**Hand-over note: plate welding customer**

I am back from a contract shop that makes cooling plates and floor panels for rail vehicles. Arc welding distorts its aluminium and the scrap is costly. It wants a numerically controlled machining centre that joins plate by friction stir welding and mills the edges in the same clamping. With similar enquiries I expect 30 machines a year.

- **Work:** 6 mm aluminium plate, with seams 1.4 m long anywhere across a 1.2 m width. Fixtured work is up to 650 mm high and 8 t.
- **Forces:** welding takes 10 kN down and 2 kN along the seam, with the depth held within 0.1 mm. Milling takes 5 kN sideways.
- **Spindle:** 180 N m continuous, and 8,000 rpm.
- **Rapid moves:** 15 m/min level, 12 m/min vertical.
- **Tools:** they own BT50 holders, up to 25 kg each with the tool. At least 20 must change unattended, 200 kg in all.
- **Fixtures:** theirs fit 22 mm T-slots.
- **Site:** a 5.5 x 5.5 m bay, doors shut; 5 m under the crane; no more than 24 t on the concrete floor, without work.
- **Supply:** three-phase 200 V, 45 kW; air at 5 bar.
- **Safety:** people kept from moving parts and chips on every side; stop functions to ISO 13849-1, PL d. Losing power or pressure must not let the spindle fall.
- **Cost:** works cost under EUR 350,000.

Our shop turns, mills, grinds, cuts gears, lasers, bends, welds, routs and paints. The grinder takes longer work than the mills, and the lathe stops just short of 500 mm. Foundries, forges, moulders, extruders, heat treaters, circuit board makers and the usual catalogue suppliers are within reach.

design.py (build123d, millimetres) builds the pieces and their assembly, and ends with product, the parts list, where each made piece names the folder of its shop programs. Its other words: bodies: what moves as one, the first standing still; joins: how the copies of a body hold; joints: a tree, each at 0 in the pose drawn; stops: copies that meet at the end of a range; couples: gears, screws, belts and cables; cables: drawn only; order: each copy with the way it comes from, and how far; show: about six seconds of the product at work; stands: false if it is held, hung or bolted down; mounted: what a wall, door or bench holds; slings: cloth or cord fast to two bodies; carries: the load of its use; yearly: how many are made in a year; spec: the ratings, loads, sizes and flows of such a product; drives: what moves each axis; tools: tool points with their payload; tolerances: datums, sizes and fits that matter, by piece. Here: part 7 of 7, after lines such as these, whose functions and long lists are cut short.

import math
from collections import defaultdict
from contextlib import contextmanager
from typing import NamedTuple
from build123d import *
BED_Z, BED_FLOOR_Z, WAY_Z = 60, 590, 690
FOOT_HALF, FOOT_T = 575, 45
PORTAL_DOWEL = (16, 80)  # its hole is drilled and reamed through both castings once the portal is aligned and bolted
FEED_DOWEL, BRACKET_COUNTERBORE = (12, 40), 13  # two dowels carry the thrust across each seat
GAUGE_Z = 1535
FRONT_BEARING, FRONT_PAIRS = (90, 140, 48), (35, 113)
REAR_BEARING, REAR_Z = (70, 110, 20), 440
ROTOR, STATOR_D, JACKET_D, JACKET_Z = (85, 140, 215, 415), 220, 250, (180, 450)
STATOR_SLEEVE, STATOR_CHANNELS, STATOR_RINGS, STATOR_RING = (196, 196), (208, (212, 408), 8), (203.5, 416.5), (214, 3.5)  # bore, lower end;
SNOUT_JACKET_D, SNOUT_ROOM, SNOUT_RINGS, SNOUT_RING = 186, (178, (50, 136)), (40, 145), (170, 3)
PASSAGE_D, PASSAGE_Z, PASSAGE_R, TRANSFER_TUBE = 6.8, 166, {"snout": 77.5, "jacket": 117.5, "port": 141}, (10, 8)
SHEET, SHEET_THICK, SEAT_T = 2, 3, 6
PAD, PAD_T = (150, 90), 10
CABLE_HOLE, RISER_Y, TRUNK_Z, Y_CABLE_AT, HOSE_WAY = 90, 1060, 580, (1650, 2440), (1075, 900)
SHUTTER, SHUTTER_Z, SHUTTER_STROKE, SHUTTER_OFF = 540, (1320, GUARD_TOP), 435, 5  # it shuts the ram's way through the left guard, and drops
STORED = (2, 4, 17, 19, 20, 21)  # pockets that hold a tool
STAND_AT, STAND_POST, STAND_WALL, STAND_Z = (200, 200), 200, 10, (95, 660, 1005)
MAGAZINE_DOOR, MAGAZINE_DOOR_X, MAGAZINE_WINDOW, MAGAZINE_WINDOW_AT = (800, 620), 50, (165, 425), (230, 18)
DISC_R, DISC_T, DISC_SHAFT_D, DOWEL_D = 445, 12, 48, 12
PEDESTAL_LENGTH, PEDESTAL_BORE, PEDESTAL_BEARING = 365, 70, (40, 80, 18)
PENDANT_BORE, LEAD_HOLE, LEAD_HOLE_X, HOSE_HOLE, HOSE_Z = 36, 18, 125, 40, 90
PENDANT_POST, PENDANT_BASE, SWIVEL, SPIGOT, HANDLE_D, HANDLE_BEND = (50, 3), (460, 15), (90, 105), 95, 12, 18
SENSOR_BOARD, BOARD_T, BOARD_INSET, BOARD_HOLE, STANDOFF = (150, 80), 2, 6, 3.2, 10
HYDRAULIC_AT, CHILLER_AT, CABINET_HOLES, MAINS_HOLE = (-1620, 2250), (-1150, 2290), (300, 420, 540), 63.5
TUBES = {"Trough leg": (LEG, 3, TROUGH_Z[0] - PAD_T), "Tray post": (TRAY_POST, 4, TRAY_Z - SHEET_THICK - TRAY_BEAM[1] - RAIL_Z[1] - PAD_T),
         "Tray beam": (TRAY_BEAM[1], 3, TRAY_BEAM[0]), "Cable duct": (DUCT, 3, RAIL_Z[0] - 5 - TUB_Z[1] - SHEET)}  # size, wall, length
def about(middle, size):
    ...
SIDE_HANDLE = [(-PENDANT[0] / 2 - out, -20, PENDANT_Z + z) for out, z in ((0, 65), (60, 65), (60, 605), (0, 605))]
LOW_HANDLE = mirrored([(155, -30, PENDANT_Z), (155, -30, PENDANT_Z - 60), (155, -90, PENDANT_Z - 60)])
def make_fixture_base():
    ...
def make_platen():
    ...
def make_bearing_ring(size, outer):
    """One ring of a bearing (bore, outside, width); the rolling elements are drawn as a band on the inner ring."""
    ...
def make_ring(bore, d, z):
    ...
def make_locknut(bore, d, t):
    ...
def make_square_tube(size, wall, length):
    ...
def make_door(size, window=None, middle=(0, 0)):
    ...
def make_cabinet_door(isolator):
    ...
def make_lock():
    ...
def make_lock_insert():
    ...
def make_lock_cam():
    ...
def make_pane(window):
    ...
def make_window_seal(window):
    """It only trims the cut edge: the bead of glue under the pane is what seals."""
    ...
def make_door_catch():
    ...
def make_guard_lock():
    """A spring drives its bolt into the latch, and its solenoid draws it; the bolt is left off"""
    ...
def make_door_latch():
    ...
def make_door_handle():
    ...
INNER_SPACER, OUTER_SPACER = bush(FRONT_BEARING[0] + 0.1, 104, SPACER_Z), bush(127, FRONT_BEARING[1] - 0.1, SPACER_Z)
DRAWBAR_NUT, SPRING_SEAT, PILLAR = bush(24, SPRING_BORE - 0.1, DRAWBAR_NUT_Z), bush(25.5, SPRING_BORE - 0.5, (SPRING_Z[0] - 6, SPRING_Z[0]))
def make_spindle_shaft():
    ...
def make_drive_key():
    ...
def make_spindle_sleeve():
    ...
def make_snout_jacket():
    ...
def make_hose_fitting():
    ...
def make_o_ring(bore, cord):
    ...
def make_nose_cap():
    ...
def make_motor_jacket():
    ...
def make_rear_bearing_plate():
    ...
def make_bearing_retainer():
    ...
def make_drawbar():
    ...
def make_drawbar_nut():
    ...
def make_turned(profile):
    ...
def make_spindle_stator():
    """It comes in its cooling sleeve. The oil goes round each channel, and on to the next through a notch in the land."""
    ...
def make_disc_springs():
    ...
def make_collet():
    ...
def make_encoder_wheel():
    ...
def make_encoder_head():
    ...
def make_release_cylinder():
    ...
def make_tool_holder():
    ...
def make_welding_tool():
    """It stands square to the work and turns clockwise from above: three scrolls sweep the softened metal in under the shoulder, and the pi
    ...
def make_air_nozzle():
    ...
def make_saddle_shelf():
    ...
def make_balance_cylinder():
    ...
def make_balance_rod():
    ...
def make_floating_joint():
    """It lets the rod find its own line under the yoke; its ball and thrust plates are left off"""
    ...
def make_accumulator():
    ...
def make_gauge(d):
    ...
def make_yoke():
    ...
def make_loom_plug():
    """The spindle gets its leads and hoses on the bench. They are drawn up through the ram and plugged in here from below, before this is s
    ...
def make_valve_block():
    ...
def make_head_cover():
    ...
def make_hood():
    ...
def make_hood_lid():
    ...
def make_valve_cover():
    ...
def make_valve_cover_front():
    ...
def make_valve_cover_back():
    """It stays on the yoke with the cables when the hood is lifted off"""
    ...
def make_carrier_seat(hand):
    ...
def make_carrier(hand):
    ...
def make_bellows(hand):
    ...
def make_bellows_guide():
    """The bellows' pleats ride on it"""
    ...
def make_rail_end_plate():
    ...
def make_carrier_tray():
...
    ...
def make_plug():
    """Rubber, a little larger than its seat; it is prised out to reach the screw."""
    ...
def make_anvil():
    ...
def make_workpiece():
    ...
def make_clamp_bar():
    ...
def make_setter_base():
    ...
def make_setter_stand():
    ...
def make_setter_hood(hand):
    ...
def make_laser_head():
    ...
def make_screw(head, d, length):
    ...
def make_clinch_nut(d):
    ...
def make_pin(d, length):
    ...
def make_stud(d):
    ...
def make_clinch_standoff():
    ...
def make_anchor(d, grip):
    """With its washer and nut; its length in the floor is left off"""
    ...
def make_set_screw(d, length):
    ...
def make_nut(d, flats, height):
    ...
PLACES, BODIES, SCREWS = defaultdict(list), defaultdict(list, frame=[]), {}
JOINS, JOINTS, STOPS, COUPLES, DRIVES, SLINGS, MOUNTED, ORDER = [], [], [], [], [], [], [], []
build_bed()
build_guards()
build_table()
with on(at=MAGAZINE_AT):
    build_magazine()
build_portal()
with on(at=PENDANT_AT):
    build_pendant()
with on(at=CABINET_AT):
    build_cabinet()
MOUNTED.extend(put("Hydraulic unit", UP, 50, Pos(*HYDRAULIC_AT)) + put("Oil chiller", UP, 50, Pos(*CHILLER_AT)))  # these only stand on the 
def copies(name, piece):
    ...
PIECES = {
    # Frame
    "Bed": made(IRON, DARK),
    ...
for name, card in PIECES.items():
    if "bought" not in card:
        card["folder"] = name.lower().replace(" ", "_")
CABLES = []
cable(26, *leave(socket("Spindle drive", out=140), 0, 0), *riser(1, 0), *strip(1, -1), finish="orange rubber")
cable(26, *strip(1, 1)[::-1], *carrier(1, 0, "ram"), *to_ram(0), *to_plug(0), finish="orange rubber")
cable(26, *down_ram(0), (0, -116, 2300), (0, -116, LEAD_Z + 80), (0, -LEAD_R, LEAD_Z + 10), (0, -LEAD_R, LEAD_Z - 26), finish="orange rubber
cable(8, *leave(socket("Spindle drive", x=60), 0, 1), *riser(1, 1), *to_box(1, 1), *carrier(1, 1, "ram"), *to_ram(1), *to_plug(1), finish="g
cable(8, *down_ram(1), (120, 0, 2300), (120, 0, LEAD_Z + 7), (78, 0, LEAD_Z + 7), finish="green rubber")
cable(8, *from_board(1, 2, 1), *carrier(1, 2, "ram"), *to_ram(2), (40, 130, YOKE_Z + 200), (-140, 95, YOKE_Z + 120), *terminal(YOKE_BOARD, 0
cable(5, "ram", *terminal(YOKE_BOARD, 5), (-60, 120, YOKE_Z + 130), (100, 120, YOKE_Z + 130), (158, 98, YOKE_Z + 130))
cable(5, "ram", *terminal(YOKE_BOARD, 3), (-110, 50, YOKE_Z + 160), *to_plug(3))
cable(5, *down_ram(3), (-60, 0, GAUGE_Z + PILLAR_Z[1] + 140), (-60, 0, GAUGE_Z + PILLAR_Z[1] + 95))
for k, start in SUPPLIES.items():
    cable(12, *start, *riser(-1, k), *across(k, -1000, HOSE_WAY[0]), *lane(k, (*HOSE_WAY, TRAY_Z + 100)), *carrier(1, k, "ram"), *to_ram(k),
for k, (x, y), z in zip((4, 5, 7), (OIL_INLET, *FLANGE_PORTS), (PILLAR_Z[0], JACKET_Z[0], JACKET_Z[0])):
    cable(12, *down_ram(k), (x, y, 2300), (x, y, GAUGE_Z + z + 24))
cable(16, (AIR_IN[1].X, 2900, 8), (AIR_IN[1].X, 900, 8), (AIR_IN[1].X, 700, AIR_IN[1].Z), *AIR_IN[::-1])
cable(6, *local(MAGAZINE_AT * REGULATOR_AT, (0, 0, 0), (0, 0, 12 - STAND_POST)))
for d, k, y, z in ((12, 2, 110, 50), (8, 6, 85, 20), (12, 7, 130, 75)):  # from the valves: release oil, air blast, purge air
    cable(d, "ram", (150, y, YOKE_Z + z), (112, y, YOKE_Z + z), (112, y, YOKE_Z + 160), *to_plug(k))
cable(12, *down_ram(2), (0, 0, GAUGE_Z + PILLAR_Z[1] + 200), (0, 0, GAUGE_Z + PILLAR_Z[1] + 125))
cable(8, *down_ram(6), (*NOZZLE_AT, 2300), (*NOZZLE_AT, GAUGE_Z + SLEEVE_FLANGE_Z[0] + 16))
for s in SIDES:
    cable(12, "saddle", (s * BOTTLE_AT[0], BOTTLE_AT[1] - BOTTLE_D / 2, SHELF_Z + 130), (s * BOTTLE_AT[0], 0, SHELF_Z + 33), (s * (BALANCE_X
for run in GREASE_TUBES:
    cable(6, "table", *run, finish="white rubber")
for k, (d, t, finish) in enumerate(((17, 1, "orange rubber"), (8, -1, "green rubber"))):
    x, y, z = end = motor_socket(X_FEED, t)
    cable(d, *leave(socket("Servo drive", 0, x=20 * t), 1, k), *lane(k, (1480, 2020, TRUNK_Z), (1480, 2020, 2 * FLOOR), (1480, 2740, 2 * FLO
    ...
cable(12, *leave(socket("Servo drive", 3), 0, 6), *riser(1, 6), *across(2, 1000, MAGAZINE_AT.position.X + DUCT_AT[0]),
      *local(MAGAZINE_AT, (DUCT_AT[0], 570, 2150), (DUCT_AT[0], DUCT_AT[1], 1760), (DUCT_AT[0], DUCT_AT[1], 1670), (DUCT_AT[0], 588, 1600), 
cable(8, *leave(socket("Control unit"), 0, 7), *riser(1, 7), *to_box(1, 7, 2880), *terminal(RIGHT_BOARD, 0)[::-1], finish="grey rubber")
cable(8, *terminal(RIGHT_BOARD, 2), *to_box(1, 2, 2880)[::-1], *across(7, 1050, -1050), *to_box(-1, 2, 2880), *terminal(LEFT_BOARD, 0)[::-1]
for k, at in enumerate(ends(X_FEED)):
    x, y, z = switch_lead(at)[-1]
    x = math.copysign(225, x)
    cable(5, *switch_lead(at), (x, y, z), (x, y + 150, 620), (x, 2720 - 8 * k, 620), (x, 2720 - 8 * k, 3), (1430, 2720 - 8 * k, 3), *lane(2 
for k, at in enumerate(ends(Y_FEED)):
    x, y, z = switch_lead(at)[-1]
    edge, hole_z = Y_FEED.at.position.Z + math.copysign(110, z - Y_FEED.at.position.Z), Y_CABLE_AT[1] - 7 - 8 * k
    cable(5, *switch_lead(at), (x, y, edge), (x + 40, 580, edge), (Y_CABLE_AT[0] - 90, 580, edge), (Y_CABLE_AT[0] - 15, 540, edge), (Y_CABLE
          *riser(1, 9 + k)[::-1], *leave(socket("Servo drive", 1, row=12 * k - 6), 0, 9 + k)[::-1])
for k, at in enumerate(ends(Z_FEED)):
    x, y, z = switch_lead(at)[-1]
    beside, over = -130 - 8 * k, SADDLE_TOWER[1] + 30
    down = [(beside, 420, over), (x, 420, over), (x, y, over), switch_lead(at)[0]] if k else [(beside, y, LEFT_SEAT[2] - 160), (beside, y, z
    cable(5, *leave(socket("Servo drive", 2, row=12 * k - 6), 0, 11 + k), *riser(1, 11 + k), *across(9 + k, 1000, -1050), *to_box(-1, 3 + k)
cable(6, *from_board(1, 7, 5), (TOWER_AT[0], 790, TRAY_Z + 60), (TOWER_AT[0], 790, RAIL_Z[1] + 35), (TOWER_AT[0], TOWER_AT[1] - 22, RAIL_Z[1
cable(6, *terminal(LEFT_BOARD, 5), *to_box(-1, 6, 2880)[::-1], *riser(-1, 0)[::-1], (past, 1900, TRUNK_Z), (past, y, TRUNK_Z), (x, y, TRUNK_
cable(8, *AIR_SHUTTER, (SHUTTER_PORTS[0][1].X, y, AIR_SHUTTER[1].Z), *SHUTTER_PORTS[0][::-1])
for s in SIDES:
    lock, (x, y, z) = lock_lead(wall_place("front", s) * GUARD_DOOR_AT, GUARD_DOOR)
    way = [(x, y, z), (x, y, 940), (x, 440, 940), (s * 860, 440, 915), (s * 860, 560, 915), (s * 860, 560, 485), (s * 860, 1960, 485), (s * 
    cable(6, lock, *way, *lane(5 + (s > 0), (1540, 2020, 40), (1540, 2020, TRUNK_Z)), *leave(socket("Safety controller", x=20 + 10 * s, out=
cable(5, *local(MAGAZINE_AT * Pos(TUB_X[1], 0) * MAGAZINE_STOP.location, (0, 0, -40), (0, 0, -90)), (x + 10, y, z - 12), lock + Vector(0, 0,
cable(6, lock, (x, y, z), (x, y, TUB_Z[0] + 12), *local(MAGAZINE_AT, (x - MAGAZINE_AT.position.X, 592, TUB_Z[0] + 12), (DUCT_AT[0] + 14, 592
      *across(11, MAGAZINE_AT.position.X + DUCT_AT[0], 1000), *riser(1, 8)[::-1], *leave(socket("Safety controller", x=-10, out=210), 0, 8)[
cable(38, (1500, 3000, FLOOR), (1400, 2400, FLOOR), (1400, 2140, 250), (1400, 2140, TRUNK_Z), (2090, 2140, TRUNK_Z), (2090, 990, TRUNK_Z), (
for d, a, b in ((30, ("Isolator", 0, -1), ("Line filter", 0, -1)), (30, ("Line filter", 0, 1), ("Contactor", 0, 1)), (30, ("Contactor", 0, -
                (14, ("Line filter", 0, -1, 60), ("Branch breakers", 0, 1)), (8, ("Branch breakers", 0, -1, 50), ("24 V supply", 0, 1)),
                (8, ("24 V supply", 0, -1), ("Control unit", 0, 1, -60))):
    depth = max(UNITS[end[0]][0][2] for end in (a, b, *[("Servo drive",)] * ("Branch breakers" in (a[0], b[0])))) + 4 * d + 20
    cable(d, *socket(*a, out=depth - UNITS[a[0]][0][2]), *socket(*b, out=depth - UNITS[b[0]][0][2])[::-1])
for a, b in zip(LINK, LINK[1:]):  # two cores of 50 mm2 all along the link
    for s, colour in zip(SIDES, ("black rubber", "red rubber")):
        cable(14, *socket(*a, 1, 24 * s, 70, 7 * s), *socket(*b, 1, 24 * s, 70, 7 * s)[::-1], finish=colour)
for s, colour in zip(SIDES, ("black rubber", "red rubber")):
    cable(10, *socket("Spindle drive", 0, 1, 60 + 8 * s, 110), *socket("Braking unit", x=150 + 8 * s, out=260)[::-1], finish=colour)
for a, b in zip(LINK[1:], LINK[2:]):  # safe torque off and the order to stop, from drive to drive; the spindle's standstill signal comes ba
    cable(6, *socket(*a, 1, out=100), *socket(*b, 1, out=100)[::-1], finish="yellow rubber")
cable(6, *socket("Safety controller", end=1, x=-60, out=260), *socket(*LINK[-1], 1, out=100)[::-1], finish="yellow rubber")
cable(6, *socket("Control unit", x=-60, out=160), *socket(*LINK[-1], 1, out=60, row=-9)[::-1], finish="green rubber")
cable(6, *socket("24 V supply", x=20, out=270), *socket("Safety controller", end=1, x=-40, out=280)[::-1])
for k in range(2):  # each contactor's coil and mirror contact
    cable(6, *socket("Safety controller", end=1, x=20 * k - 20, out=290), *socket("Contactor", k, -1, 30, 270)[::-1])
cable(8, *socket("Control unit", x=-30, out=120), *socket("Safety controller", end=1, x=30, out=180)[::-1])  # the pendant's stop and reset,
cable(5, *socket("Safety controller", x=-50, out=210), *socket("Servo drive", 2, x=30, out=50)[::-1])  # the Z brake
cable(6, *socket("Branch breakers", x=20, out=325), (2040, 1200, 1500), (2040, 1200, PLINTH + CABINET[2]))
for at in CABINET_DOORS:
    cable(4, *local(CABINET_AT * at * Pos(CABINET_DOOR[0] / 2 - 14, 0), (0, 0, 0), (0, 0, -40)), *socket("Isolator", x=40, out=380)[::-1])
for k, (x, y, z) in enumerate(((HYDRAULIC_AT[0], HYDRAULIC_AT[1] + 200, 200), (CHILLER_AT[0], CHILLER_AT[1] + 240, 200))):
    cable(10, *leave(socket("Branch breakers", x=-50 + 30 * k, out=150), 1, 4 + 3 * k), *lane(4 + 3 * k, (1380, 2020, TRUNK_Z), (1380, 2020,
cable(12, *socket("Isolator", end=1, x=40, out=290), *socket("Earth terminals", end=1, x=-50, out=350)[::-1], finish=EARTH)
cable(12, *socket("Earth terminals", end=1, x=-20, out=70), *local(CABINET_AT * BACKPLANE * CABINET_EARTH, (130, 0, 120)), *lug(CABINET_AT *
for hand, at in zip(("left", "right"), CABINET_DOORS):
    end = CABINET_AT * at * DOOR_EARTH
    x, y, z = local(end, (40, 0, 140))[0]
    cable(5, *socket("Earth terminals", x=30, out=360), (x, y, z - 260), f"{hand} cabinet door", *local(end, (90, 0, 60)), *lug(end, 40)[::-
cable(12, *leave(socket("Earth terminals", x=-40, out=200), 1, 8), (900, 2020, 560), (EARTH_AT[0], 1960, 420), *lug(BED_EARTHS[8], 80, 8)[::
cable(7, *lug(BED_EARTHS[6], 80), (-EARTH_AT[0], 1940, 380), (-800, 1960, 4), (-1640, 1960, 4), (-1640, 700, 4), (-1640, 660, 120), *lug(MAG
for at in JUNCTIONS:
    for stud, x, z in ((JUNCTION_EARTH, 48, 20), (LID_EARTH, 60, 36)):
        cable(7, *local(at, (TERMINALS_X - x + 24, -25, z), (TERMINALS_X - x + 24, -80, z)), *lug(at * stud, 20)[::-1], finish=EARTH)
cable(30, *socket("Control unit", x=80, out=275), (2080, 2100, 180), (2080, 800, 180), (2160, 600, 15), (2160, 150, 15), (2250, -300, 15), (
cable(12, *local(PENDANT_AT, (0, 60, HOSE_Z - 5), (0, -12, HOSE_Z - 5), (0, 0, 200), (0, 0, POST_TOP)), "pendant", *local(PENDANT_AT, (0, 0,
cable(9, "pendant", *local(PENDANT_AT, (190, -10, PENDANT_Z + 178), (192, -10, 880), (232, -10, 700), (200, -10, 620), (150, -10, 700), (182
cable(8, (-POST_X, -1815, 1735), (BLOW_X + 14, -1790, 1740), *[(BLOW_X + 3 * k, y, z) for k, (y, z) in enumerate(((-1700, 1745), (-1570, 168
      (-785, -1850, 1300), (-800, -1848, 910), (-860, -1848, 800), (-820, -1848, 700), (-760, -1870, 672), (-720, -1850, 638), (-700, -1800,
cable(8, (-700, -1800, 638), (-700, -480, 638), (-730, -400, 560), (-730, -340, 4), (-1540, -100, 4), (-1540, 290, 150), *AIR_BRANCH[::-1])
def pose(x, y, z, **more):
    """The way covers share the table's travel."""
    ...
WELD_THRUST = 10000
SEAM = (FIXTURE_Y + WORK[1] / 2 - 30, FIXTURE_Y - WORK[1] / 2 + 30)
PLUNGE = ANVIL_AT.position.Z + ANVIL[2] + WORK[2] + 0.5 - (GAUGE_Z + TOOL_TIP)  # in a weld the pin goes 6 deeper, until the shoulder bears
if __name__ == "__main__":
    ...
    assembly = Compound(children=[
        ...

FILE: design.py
        *copies("Door catch", make_door_catch()),  # Door catch
        *copies("Guard lock", make_guard_lock()),  # Guard lock
        *copies("Door latch", make_door_latch()),  # Door latch
        *copies("Door handle", make_door_handle()),  # Door handle
        *copies("Spindle shaft", make_spindle_shaft()),  # Spindle shaft
        *copies("Drive key", make_drive_key()),  # Drive key
        *copies("Spindle sleeve", make_spindle_sleeve()),  # Spindle sleeve
        *copies("Snout jacket", make_snout_jacket()),  # Snout jacket
        *copies("Nose cap", make_nose_cap()),  # Nose cap
        *copies("Motor jacket", make_motor_jacket()),  # Motor jacket
        *copies("Rear bearing plate", make_rear_bearing_plate()),  # Rear bearing plate
        *copies("Bearing retainer", make_bearing_retainer()),  # Bearing retainer
        *copies("Inner spacer", make_turned(INNER_SPACER)),  # Inner spacer
        *copies("Outer spacer", make_turned(OUTER_SPACER)),  # Outer spacer
        *copies("Drawbar", make_drawbar()),  # Drawbar
        *copies("Drawbar nut", make_drawbar_nut()),  # Drawbar nut
        *copies("Spring seat", make_turned(SPRING_SEAT)),  # Spring seat
        *copies("Pillar", make_turned(PILLAR)),  # Pillar
        *copies("Spindle bearing pair inner ring", make_bearing_ring(FRONT_BEARING, False)),  # Spindle bearing pair inner ring
        *copies("Spindle bearing pair outer ring", make_bearing_ring(FRONT_BEARING, True)),  # Spindle bearing pair outer ring
        *copies("Spindle rear bearing inner ring", make_bearing_ring(REAR_BEARING, False)),  # Spindle rear bearing inner ring
        *copies("Spindle rear bearing outer ring", make_bearing_ring(REAR_BEARING, True)),  # Spindle rear bearing outer ring
        *copies("Locknut M90", make_locknut(90, 120, 20)),  # Locknut M90
        *copies("Locknut M70", make_locknut(70, 92, 18)),  # Locknut M70
        *copies("Spindle stator", make_spindle_stator()),  # Spindle stator
        *copies("Spindle rotor", make_ring(ROTOR[0], ROTOR[1], ROTOR[2:])),  # Spindle rotor
        *copies("Encoder wheel", make_encoder_wheel()),  # Encoder wheel
        *copies("Encoder head", make_encoder_head()),  # Encoder head
        *copies("Disc springs", make_disc_springs()),  # Disc springs
        *copies("Collet", make_collet()),  # Collet
        *copies("Release cylinder", make_release_cylinder()),  # Release cylinder
        *copies("Air nozzle", make_air_nozzle()),  # Air nozzle
        *copies("Transfer tube", make_ring(PASSAGE_D, TRANSFER_TUBE[0] - 0.05, about(0, TRANSFER_TUBE[1]))),  # Transfer tube
        *copies("Hose fitting", make_hose_fitting()),  # Hose fitting
        *copies("Tool holder", make_tool_holder()),  # Tool holder
        *copies("Welding tool", make_welding_tool()),  # Welding tool
        *copies("Saddle shelf", make_saddle_shelf()),  # Saddle shelf
        *copies("Yoke", make_yoke()),  # Yoke
        *copies("Balance cylinder", make_balance_cylinder()),  # Balance cylinder
        *copies("Balance rod", make_balance_rod()),  # Balance rod
        *copies("Floating joint", make_floating_joint()),  # Floating joint
        *copies("Accumulator", make_accumulator()),  # Accumulator
        *copies("Pressure gauge", make_gauge(100)),  # Pressure gauge
        *copies("Air gauge", make_gauge(80)),  # Air gauge
        *copies("Air regulator", make_air_regulator()),  # Air regulator
        *copies("Valve block", make_valve_block()),  # Valve block
        *copies("Loom plug", make_loom_plug()),  # Loom plug
        *copies("Head cover", make_head_cover()),  # Head cover
        *copies("Hood", make_hood()),  # Hood
        *copies("Hood lid", make_hood_lid()),  # Hood lid
        *copies("Valve cover", make_valve_cover()),  # Valve cover
        *copies("Valve cover front", make_valve_cover_front()),  # Valve cover front
        *copies("Valve cover back", make_valve_cover_back()),  # Valve cover back
        *copies("Left carrier seat", make_carrier_seat("Left")),  # Left carrier seat
        *copies("Right carrier seat", make_carrier_seat("Right")),  # Right carrier seat
        *copies("Left carrier", make_carrier("Left")),  # Left carrier
        *copies("Right carrier", make_carrier("Right")),  # Right carrier
        *copies("Left bellows", make_bellows("Left")),  # Left bellows
        *copies("Right bellows", make_bellows("Right")),  # Right bellows
        *copies("Bellows guide", make_bellows_guide()),  # Bellows guide
        *copies("Rail end plate", make_rail_end_plate()),  # Rail end plate
        *copies("Carrier tray", make_carrier_tray()),  # Carrier tray
        *copies("Tray post", make_square_tube(*TUBES["Tray post"])),  # Tray post
        *copies("Tray beam", make_square_tube(*TUBES["Tray beam"])),  # Tray beam
        *copies("Junction box", make_junction_box()),  # Junction box
        *copies("Junction lid", make_junction_lid()),  # Junction lid
        *copies("Terminal strip", make_terminal_strip()),  # Terminal strip
        *copies("Sensor board", make_board(SENSOR_BOARD)),  # Sensor board
        *copies("Cable bush", make_cable_bush(CABLE_HOLE)),  # Cable bush
        *copies("Pendant bush", make_cable_bush(PENDANT_BORE)),  # Pendant bush
        *copies("Hose bush", make_cable_bush(HOSE_HOLE)),  # Hose bush
        *copies("Mains gland", make_gland(MAINS_HOLE, 38.2)),  # Mains gland
        *copies("Gland nut", make_nut(63, 70, 8)),  # Gland nut
        *copies("Hose gland", make_hose_gland()),  # Hose gland
        *copies("Earth lug", make_earth_lug(6)),  # Earth lug
        *copies("Heavy earth lug", make_earth_lug(8)),  # Heavy earth lug
        *copies("Lead bush", make_cable_bush(LEAD_HOLE)),  # Lead bush
        *copies("Standoff", make_standoff()),  # Standoff
        *copies("Signal tower", make_signal_tower()),  # Signal tower
        *copies("Red lamp", make_signal_lamp()),  # Red lamp
        *copies("Amber lamp", make_signal_lamp()),  # Amber lamp
        *copies("Green lamp", make_signal_lamp()),  # Green lamp
        *copies("Stand foot", make_stand_foot()),  # Stand foot
        *copies("Lower stand post", make_stand_post(False)),  # Lower stand post
        *copies("Upper stand post", make_stand_post(True)),  # Upper stand post
        *copies("Splice plate", make_splice_plate()),  # Splice plate
        *copies("Stand deck", make_stand_deck()),  # Stand deck
        *copies("Magazine tub", make_magazine_tub()),  # Magazine tub
        *copies("Magazine end", make_magazine_end(False)),  # Magazine end
        *copies("Magazine gate", make_magazine_end(True)),  # Magazine gate
        *copies("Magazine tunnel", make_magazine_tunnel()),  # Magazine tunnel
        *copies("Magazine roof", make_magazine_roof()),  # Magazine roof
        *copies("Cable duct", make_square_tube(*TUBES["Cable duct"])),  # Cable duct
        *copies("Magazine door", make_door(MAGAZINE_DOOR, MAGAZINE_WINDOW, MAGAZINE_WINDOW_AT)),  # Magazine door
        *copies("Magazine pane", make_pane(MAGAZINE_WINDOW)),  # Magazine pane
        *copies("Magazine window seal", make_window_seal(MAGAZINE_WINDOW)),  # Magazine window seal
        *copies("Pedestal", make_pedestal()),  # Pedestal
        *copies("Disc shaft", make_disc_shaft()),  # Disc shaft
        *copies("Disc hub", make_disc_hub()),  # Disc hub
        *copies("Tool disc", make_tool_disc()),  # Tool disc
        *copies("Tool fork", make_tool_fork()),  # Tool fork
        *copies("Fork strap", make_fork_strap()),  # Fork strap
        *copies("Disc key", make_disc_key()),  # Disc key
        *copies("Disc bearing inner ring", make_bearing_ring(PEDESTAL_BEARING, False)),  # Disc bearing inner ring
        *copies("Disc bearing outer ring", make_bearing_ring(PEDESTAL_BEARING, True)),  # Disc bearing outer ring
        *copies("Magazine gearmotor", make_gearmotor()),  # Magazine gearmotor
        *copies("Gearmotor output", make_gearmotor_output()),  # Gearmotor output
        *copies("Pendant base", make_pendant_base()),  # Pendant base
        *copies("Pendant post", make_pendant_post()),  # Pendant post
        *copies("Pendant spigot", make_pendant_spigot()),  # Pendant spigot
        *copies("Thrust washer", make_ring(PENDANT_BORE, PENDANT_POST[0], (POST_TOP, POST_TOP + 2))),  # Thrust washer
        *copies("Pendant swivel", make_pendant_swivel()),  # Pendant swivel
        *copies("Pendant case", make_pendant_case()),  # Pendant case
        *copies("Pendant floor", make_pendant_floor()),  # Pendant floor
        *copies("Handle pad", make_handle_pad()),  # Handle pad
        *copies("Pendant back", make_pendant_back()),  # Pendant back
        *copies("Side handle", make_handle(SIDE_HANDLE)),  # Side handle
        *copies("Low handle", make_handle(LOW_HANDLE)),  # Low handle
        *copies("Display", make_panel("Display")),  # Display
        *copies("Screen", make_screen()),  # Screen
        *copies("Keyboard", make_panel("Keyboard")),  # Keyboard
        *copies("Key panel", make_panel("Key panel")),  # Key panel
        *copies("Start button", make_button("Start button")),  # Start button
        *copies("Hold button", make_button("Hold button")),  # Hold button
        *copies("Stop button", make_button("Stop button")),  # Stop button
        *copies("Selector", make_button("Selector")),  # Selector
        *copies("Emergency stop", make_button("Emergency stop")),  # Emergency stop
        *copies("Small button", make_small_button()),  # Small button
        *copies("Reset button", make_small_button()),  # Reset button
        *copies("Handwheel", make_handwheel()),  # Handwheel
        *copies("Cabinet plinth", make_cabinet_pan(False)),  # Cabinet plinth
        *copies("Cabinet top", make_cabinet_pan(True)),  # Cabinet top
        *copies("Left cabinet side", make_cabinet_side(-1)),  # Left cabinet side
        *copies("Right cabinet side", make_cabinet_side(1)),  # Right cabinet side
        *copies("Cabinet back", make_cabinet_back()),  # Cabinet back
        *copies("Cabinet mullion", make_cabinet_mullion()),  # Cabinet mullion
        *copies("Cabinet door", make_cabinet_door(False)),  # Cabinet door
        *copies("Isolator door", make_cabinet_door(True)),  # Isolator door
        *copies("Door lock", make_lock()),  # Door lock
        *copies("Door lock insert", make_lock_insert()),  # Door lock insert
        *copies("Lock cam", make_lock_cam()),  # Lock cam
        *copies("Isolator handle", make_button("Isolator handle")),  # Isolator handle
        *copies("Mounting plate", make_mounting_plate()),  # Mounting plate
        *copies("Isolator", make_cabinet_unit("Isolator")),  # Isolator
        *copies("Line filter", make_cabinet_unit("Line filter")),  # Line filter
        *copies("Branch breakers", make_cabinet_unit("Branch breakers")),  # Branch breakers
        *copies("Earth terminals", make_cabinet_unit("Earth terminals")),  # Earth terminals
        *copies("Contactor", make_cabinet_unit("Contactor")),  # Contactor
        *copies("24 V supply", make_cabinet_unit("24 V supply")),  # 24 V supply
        *copies("Control unit", make_cabinet_unit("Control unit")),  # Control unit
        *copies("Regenerative supply", make_cabinet_unit("Regenerative supply")),  # Regenerative supply
        *copies("Spindle drive", make_cabinet_unit("Spindle drive")),  # Spindle drive
        *copies("Servo drive", make_cabinet_unit("Servo drive")),  # Servo drive
        *copies("Braking unit", make_cabinet_unit("Braking unit")),  # Braking unit
        *copies("Safety controller", make_cabinet_unit("Safety controller")),  # Safety controller
        *copies("Cabinet cooler", make_cabinet_cooler()),  # Cabinet cooler
        *copies("Hydraulic unit", make_hydraulic_unit()),  # Hydraulic unit
        *copies("Oil chiller", make_oil_chiller()),  # Oil chiller
        *copies("Plug", make_plug()),  # Plug
        *copies("T-nut", make_t_nut()),  # T-nut
        *copies("Fixture base", make_fixture_base()),  # Fixture base
        *copies("Platen", make_platen()),  # Platen
        *copies("Anvil", make_anvil()),  # Anvil
        *copies("Clamp bar", make_clamp_bar()),  # Clamp bar
        *copies("Workpiece", make_workpiece()),  # Workpiece
        *copies("Setter base", make_setter_base()),  # Setter base

        *copies("Setter stand", make_setter_stand()),  # Setter stand
        *copies("Left setter hood", make_setter_hood("Left")),  # Left setter hood
        *copies("Right setter hood", make_setter_hood("Right")),  # Right setter hood
        *copies("Laser head", make_laser_head()),  # Laser head
        *copies("Dowel pin", make_pin(DOWEL_D, 70)),  # Dowel pin
        *copies("Portal dowel", make_pin(*PORTAL_DOWEL)),  # Portal dowel
        *copies("Feed dowel", make_pin(*FEED_DOWEL)),  # Feed dowel
        *copies("Clinch nut M4", make_clinch_nut(4)),  # Clinch nut M4
        *copies("Clinch nut M6", make_clinch_nut(6)),  # Clinch nut M6
        *copies("Clinch standoff", make_clinch_standoff()),  # Clinch standoff
        *copies("Earth stud", make_stud(6)),  # Earth stud
        *copies("Heavy earth stud", make_stud(8)),  # Heavy earth stud
        *copies("Nut M6", make_nut(6, 10, 7)),  # Nut M6
        *copies("Nut M8", make_nut(8, 13, 9.2)),  # Nut M8
        *copies("Thin nut M24", make_nut(24, 36, 12)),  # Thin nut M24
        *copies("Snout O-ring", make_o_ring(*SNOUT_RING)),  # Snout O-ring
        *copies("Stator O-ring", make_o_ring(*STATOR_RING)),  # Stator O-ring
        *copies("Leg anchor", make_anchor(10, PAD_T)),  # Leg anchor
        *copies("Bed anchor", make_anchor(24, BED_Z + FOOT_T)),  # Bed anchor
        *copies("Cabinet anchor", make_anchor(12, SHEET_THICK)),  # Cabinet anchor
        *copies("Pendant anchor", make_anchor(16, PENDANT_BASE[1])),  # Pendant anchor
        *copies("Stand anchor", make_anchor(16, STAND_Z[0])),  # Stand anchor
        *copies("Set screw M12x20", make_set_screw(12, 20)),  # Set screw M12x20
        *copies("Set screw M8x8", make_set_screw(8, 8)),  # Set screw M8x8
        *copies("Nut M24", make_nut(24, 36, 21.5)),  # Nut M24
        *copies("Button screw M4x6", make_screw("Button", 4, 6)),  # Button screw M4x6
        *copies("Button screw M4x8", make_screw("Button", 4, 8)),  # Button screw M4x8
        *copies("Button screw M5x8", make_screw("Button", 5, 8)),  # Button screw M5x8
        *copies("Button screw M5x12", make_screw("Button", 5, 12)),  # Button screw M5x12
        *copies("Button screw M6x10", make_screw("Button", 6, 10)),  # Button screw M6x10
        *copies("Button screw M6x12", make_screw("Button", 6, 12)),  # Button screw M6x12
        *copies("Button screw M6x25", make_screw("Button", 6, 25)),  # Button screw M6x25
        *copies("Button screw M8x10", make_screw("Button", 8, 10)),  # Button screw M8x10
        *copies("Button screw M8x12", make_screw("Button", 8, 12)),  # Button screw M8x12
        *copies("Button screw M8x16", make_screw("Button", 8, 16)),  # Button screw M8x16
        *copies("Button screw M8x20", make_screw("Button", 8, 20)),  # Button screw M8x20
        *copies("Cap screw M4x16", make_screw("Cap", 4, 16)),  # Cap screw M4x16
        *copies("Cap screw M6x12", make_screw("Cap", 6, 12)),  # Cap screw M6x12
        *copies("Cap screw M6x16", make_screw("Cap", 6, 16)),  # Cap screw M6x16
        *copies("Cap screw M6x20", make_screw("Cap", 6, 20)),  # Cap screw M6x20
        *copies("Cap screw M6x30", make_screw("Cap", 6, 30)),  # Cap screw M6x30
        *copies("Cap screw M6x35", make_screw("Cap", 6, 35)),  # Cap screw M6x35
        *copies("Cap screw M8x20", make_screw("Cap", 8, 20)),  # Cap screw M8x20
        *copies("Cap screw M8x25", make_screw("Cap", 8, 25)),  # Cap screw M8x25
        *copies("Cap screw M8x150", make_screw("Cap", 8, 150)),  # Cap screw M8x150
        *copies("Cap screw M10x25", make_screw("Cap", 10, 25)),  # Cap screw M10x25
        *copies("Cap screw M10x35", make_screw("Cap", 10, 35)),  # Cap screw M10x35
        *copies("Cap screw M10x50", make_screw("Cap", 10, 50)),  # Cap screw M10x50
        *copies("Cap screw M10x120", make_screw("Cap", 10, 120)),  # Cap screw M10x120
        *copies("Cap screw M10x160", make_screw("Cap", 10, 160)),  # Cap screw M10x160
        *copies("Cap screw M12x25", make_screw("Cap", 12, 25)),  # Cap screw M12x25
        *copies("Cap screw M12x35", make_screw("Cap", 12, 35)),  # Cap screw M12x35
        *copies("Cap screw M12x40", make_screw("Cap", 12, 40)),  # Cap screw M12x40
        *copies("Cap screw M12x45", make_screw("Cap", 12, 45)),  # Cap screw M12x45
        *copies("Cap screw M12x140", make_screw("Cap", 12, 140)),  # Cap screw M12x140
        *copies("Cap screw M12x160", make_screw("Cap", 12, 160)),  # Cap screw M12x160
        *copies("Cap screw M14x50", make_screw("Cap", 14, 50)),  # Cap screw M14x50
        *copies("Cap screw M14x75", make_screw("Cap", 14, 75)),  # Cap screw M14x75
        *copies("Cap screw M14x80", make_screw("Cap", 14, 80)),  # Cap screw M14x80
        *copies("Cap screw M14x150", make_screw("Cap", 14, 150)),  # Cap screw M14x150
        *copies("Cap screw M16x50", make_screw("Cap", 16, 50)),  # Cap screw M16x50
        *copies("Cap screw M16x100", make_screw("Cap", 16, 100)),  # Cap screw M16x100
        *copies("Cap screw M20x40", make_screw("Cap", 20, 40)),  # Cap screw M20x40
        *copies("Cap screw M20x50", make_screw("Cap", 20, 50)),  # Cap screw M20x50
        *copies("Cap screw M20x160", make_screw("Cap", 20, 160)),  # Cap screw M20x160
        *copies("Hex screw M10x20", make_screw("Hex", 10, 20)),  # Hex screw M10x20
        *copies("Hex screw M24x90", make_screw("Hex", 24, 90)),  # Hex screw M24x90
        *copies("Hex screw M24x100", make_screw("Hex", 24, 100)),  # Hex screw M24x100
        *copies("Pan screw M3x6", make_screw("Pan", 3, 6)),  # Pan screw M3x6
    ])

product = {
    "name": "Double-column machining centre for friction stir welding",
    "yearly": 30,
    "pieces": PIECES,
    "bodies": dict(BODIES),
    "joins": JOINS,
    "joints": JOINTS,
    "stops": STOPS,
    "couples": COUPLES,
    "drives": DRIVES,
    "slings": SLINGS,
    "tools": [{"on": "Spindle shaft-1", "at": [0, 0, GAUGE_Z], "payload_kg": 25}],
    # Supply rails
    #   3 x 200 V AC, 175 A: mains cable 38 > Mains gland > Isolator (175 A) > Line filter > Contactor-1 > Contactor-2 > Regenerative supply.
    #     From the Line filter, through the Branch breakers: 24 V supply (6 A), Cabinet cooler (2 A), Hydraulic unit and Oil chiller (10 A each).
    #   Earth: the mains' earth core > Earth terminals > the Mounting plate and the Bed (35 mm2, M8), and both doors; from the Bed on to the magazine's stand.
    #     Each motor and floor unit has an earth core in its cable; from it, each Terminal strip earths its Junction box and lid (16 mm2). The pendant has 24 V only.
    #   300 V DC link, 150 A, fused at 160 A, 2 x 50 mm2: Regenerative supply > Spindle drive > Servo drives 1 to 4. The Braking unit hangs on it.
    #   24 V DC, 20 A: 24 V supply > Control unit, Safety controller, Sensor boards, pendant.
    # Motors
    #   Spindle stator (130 A peak): Spindle drive, cable 26 by way of the right Terminal strip, the carrier and the Loom plug; Encoder head: the same drive, cable 8.
    #   X, Y and Z motor (100, 55 and 55 A peak): Servo drive-1, -2 and -3, cables 17, and 8 for each absolute encoder; Z's run through the left carrier, its power by way of the left Terminal strip.
    #   Z brake (24 V 1.2 A): the Safety controller's brake output, through Servo drive-3 and two cores of the Z motor's cable.
    #   Magazine gearmotor with brake and encoder (12 A peak): Servo drive-4, hybrid cable 12.
    # Sensors and valves
    #   Limit switches: each is wired straight to its axis's Servo drive, which brakes at peak torque. From rapid, X with its full load stands after 23, Y after 10, Z after 10.
    #   Signal tower: Sensor board-3, right. The Shutter cylinder's valve and reed switches: Sensor board-2, left; the saddle may pass Y = -700 only with the Shutter down.
    #   Valve block and the Release cylinder's clamp switches: Sensor board-1, on the ram. An RS-485 bus, cable 8, joins the boards to the Control unit.
    #   Display, keys, buttons and Handwheel: Control unit, through the pendant's hose 30. The Laser heads have cells and a radio link.
    # Stop circuit: category 3, PL d, stop category 1
    #   Both Emergency stops (pendant, magazine) and all three Guard locks (two guard doors, magazine door) feed the Safety controller on two channels.
    #   On a stop it has every drive brake at once: the spindle's 45 kJ go in 2.5 s to the mains, or to the Braking unit if the mains have failed.
    #   It sets the Z brake as the axes stand; after 3 s it switches safe torque off on all five drives, and drops both Contactors.
    #   The locks open only at standstill with the torque off. Power comes back only by the Reset button, and only if both Contactors' mirror contacts have closed.
    #   Opening a cabinet door trips the Isolator.
    # Oil and air
    #   Hydraulic unit > Valve block > Release cylinder, and back to the tank. Oil chiller > Rear bearing plate > round the Spindle stator > Spindle sleeve > Snout jacket > Oil chiller.
    #   Each Accumulator and its Balance cylinder are a closed circuit. Shop air > Air regulator > Air gauge, the blow hose, the Shutter cylinder, and
    #   Valve block > Air nozzle, and the purge groove in the Nose cap.
    "cables": CABLES,
    "order": ORDER,
    "show": [
        {"move": pose(-700, 500, 340, magazine=45, shutter=SHUTTER_STROKE), "seconds": 1.5},
        {"move": pose(-SEAM[0], 0, 0, spindle=-720, shutter=0), "seconds": 1.2},
        {"move": pose(-SEAM[0], 0, PLUNGE, spindle=-1440), "seconds": 0.6},
        {"move": pose(-SEAM[1], 0, PLUNGE, spindle=-4320), "seconds": 2, "steady": True},
        {"move": pose(-SEAM[1], 0, 200, spindle=-5040), "seconds": 0.6},
        {"move": pose(600, -500, 200), "seconds": 1.2},
    ],
    "carries": [{"on": ["Table-1"], "newtons": 80000}, {"on": ["Tool disc-1"], "newtons": 2000},
                {"on": ["Anvil-1"], "newtons": WELD_THRUST}, {"on": [f"Welding tool-{len(STORED) + 1}"], "newtons": WELD_THRUST, "way": [0, 0, 1]}],
    "spec": {"grams": 20e6, "volts": 200, "watts": 45000},
    "tolerances": {"together": [["Bed", "Column"], ["Column", "Crossrail"]]},
    "stands": False,
    "mounted": MOUNTED,
}
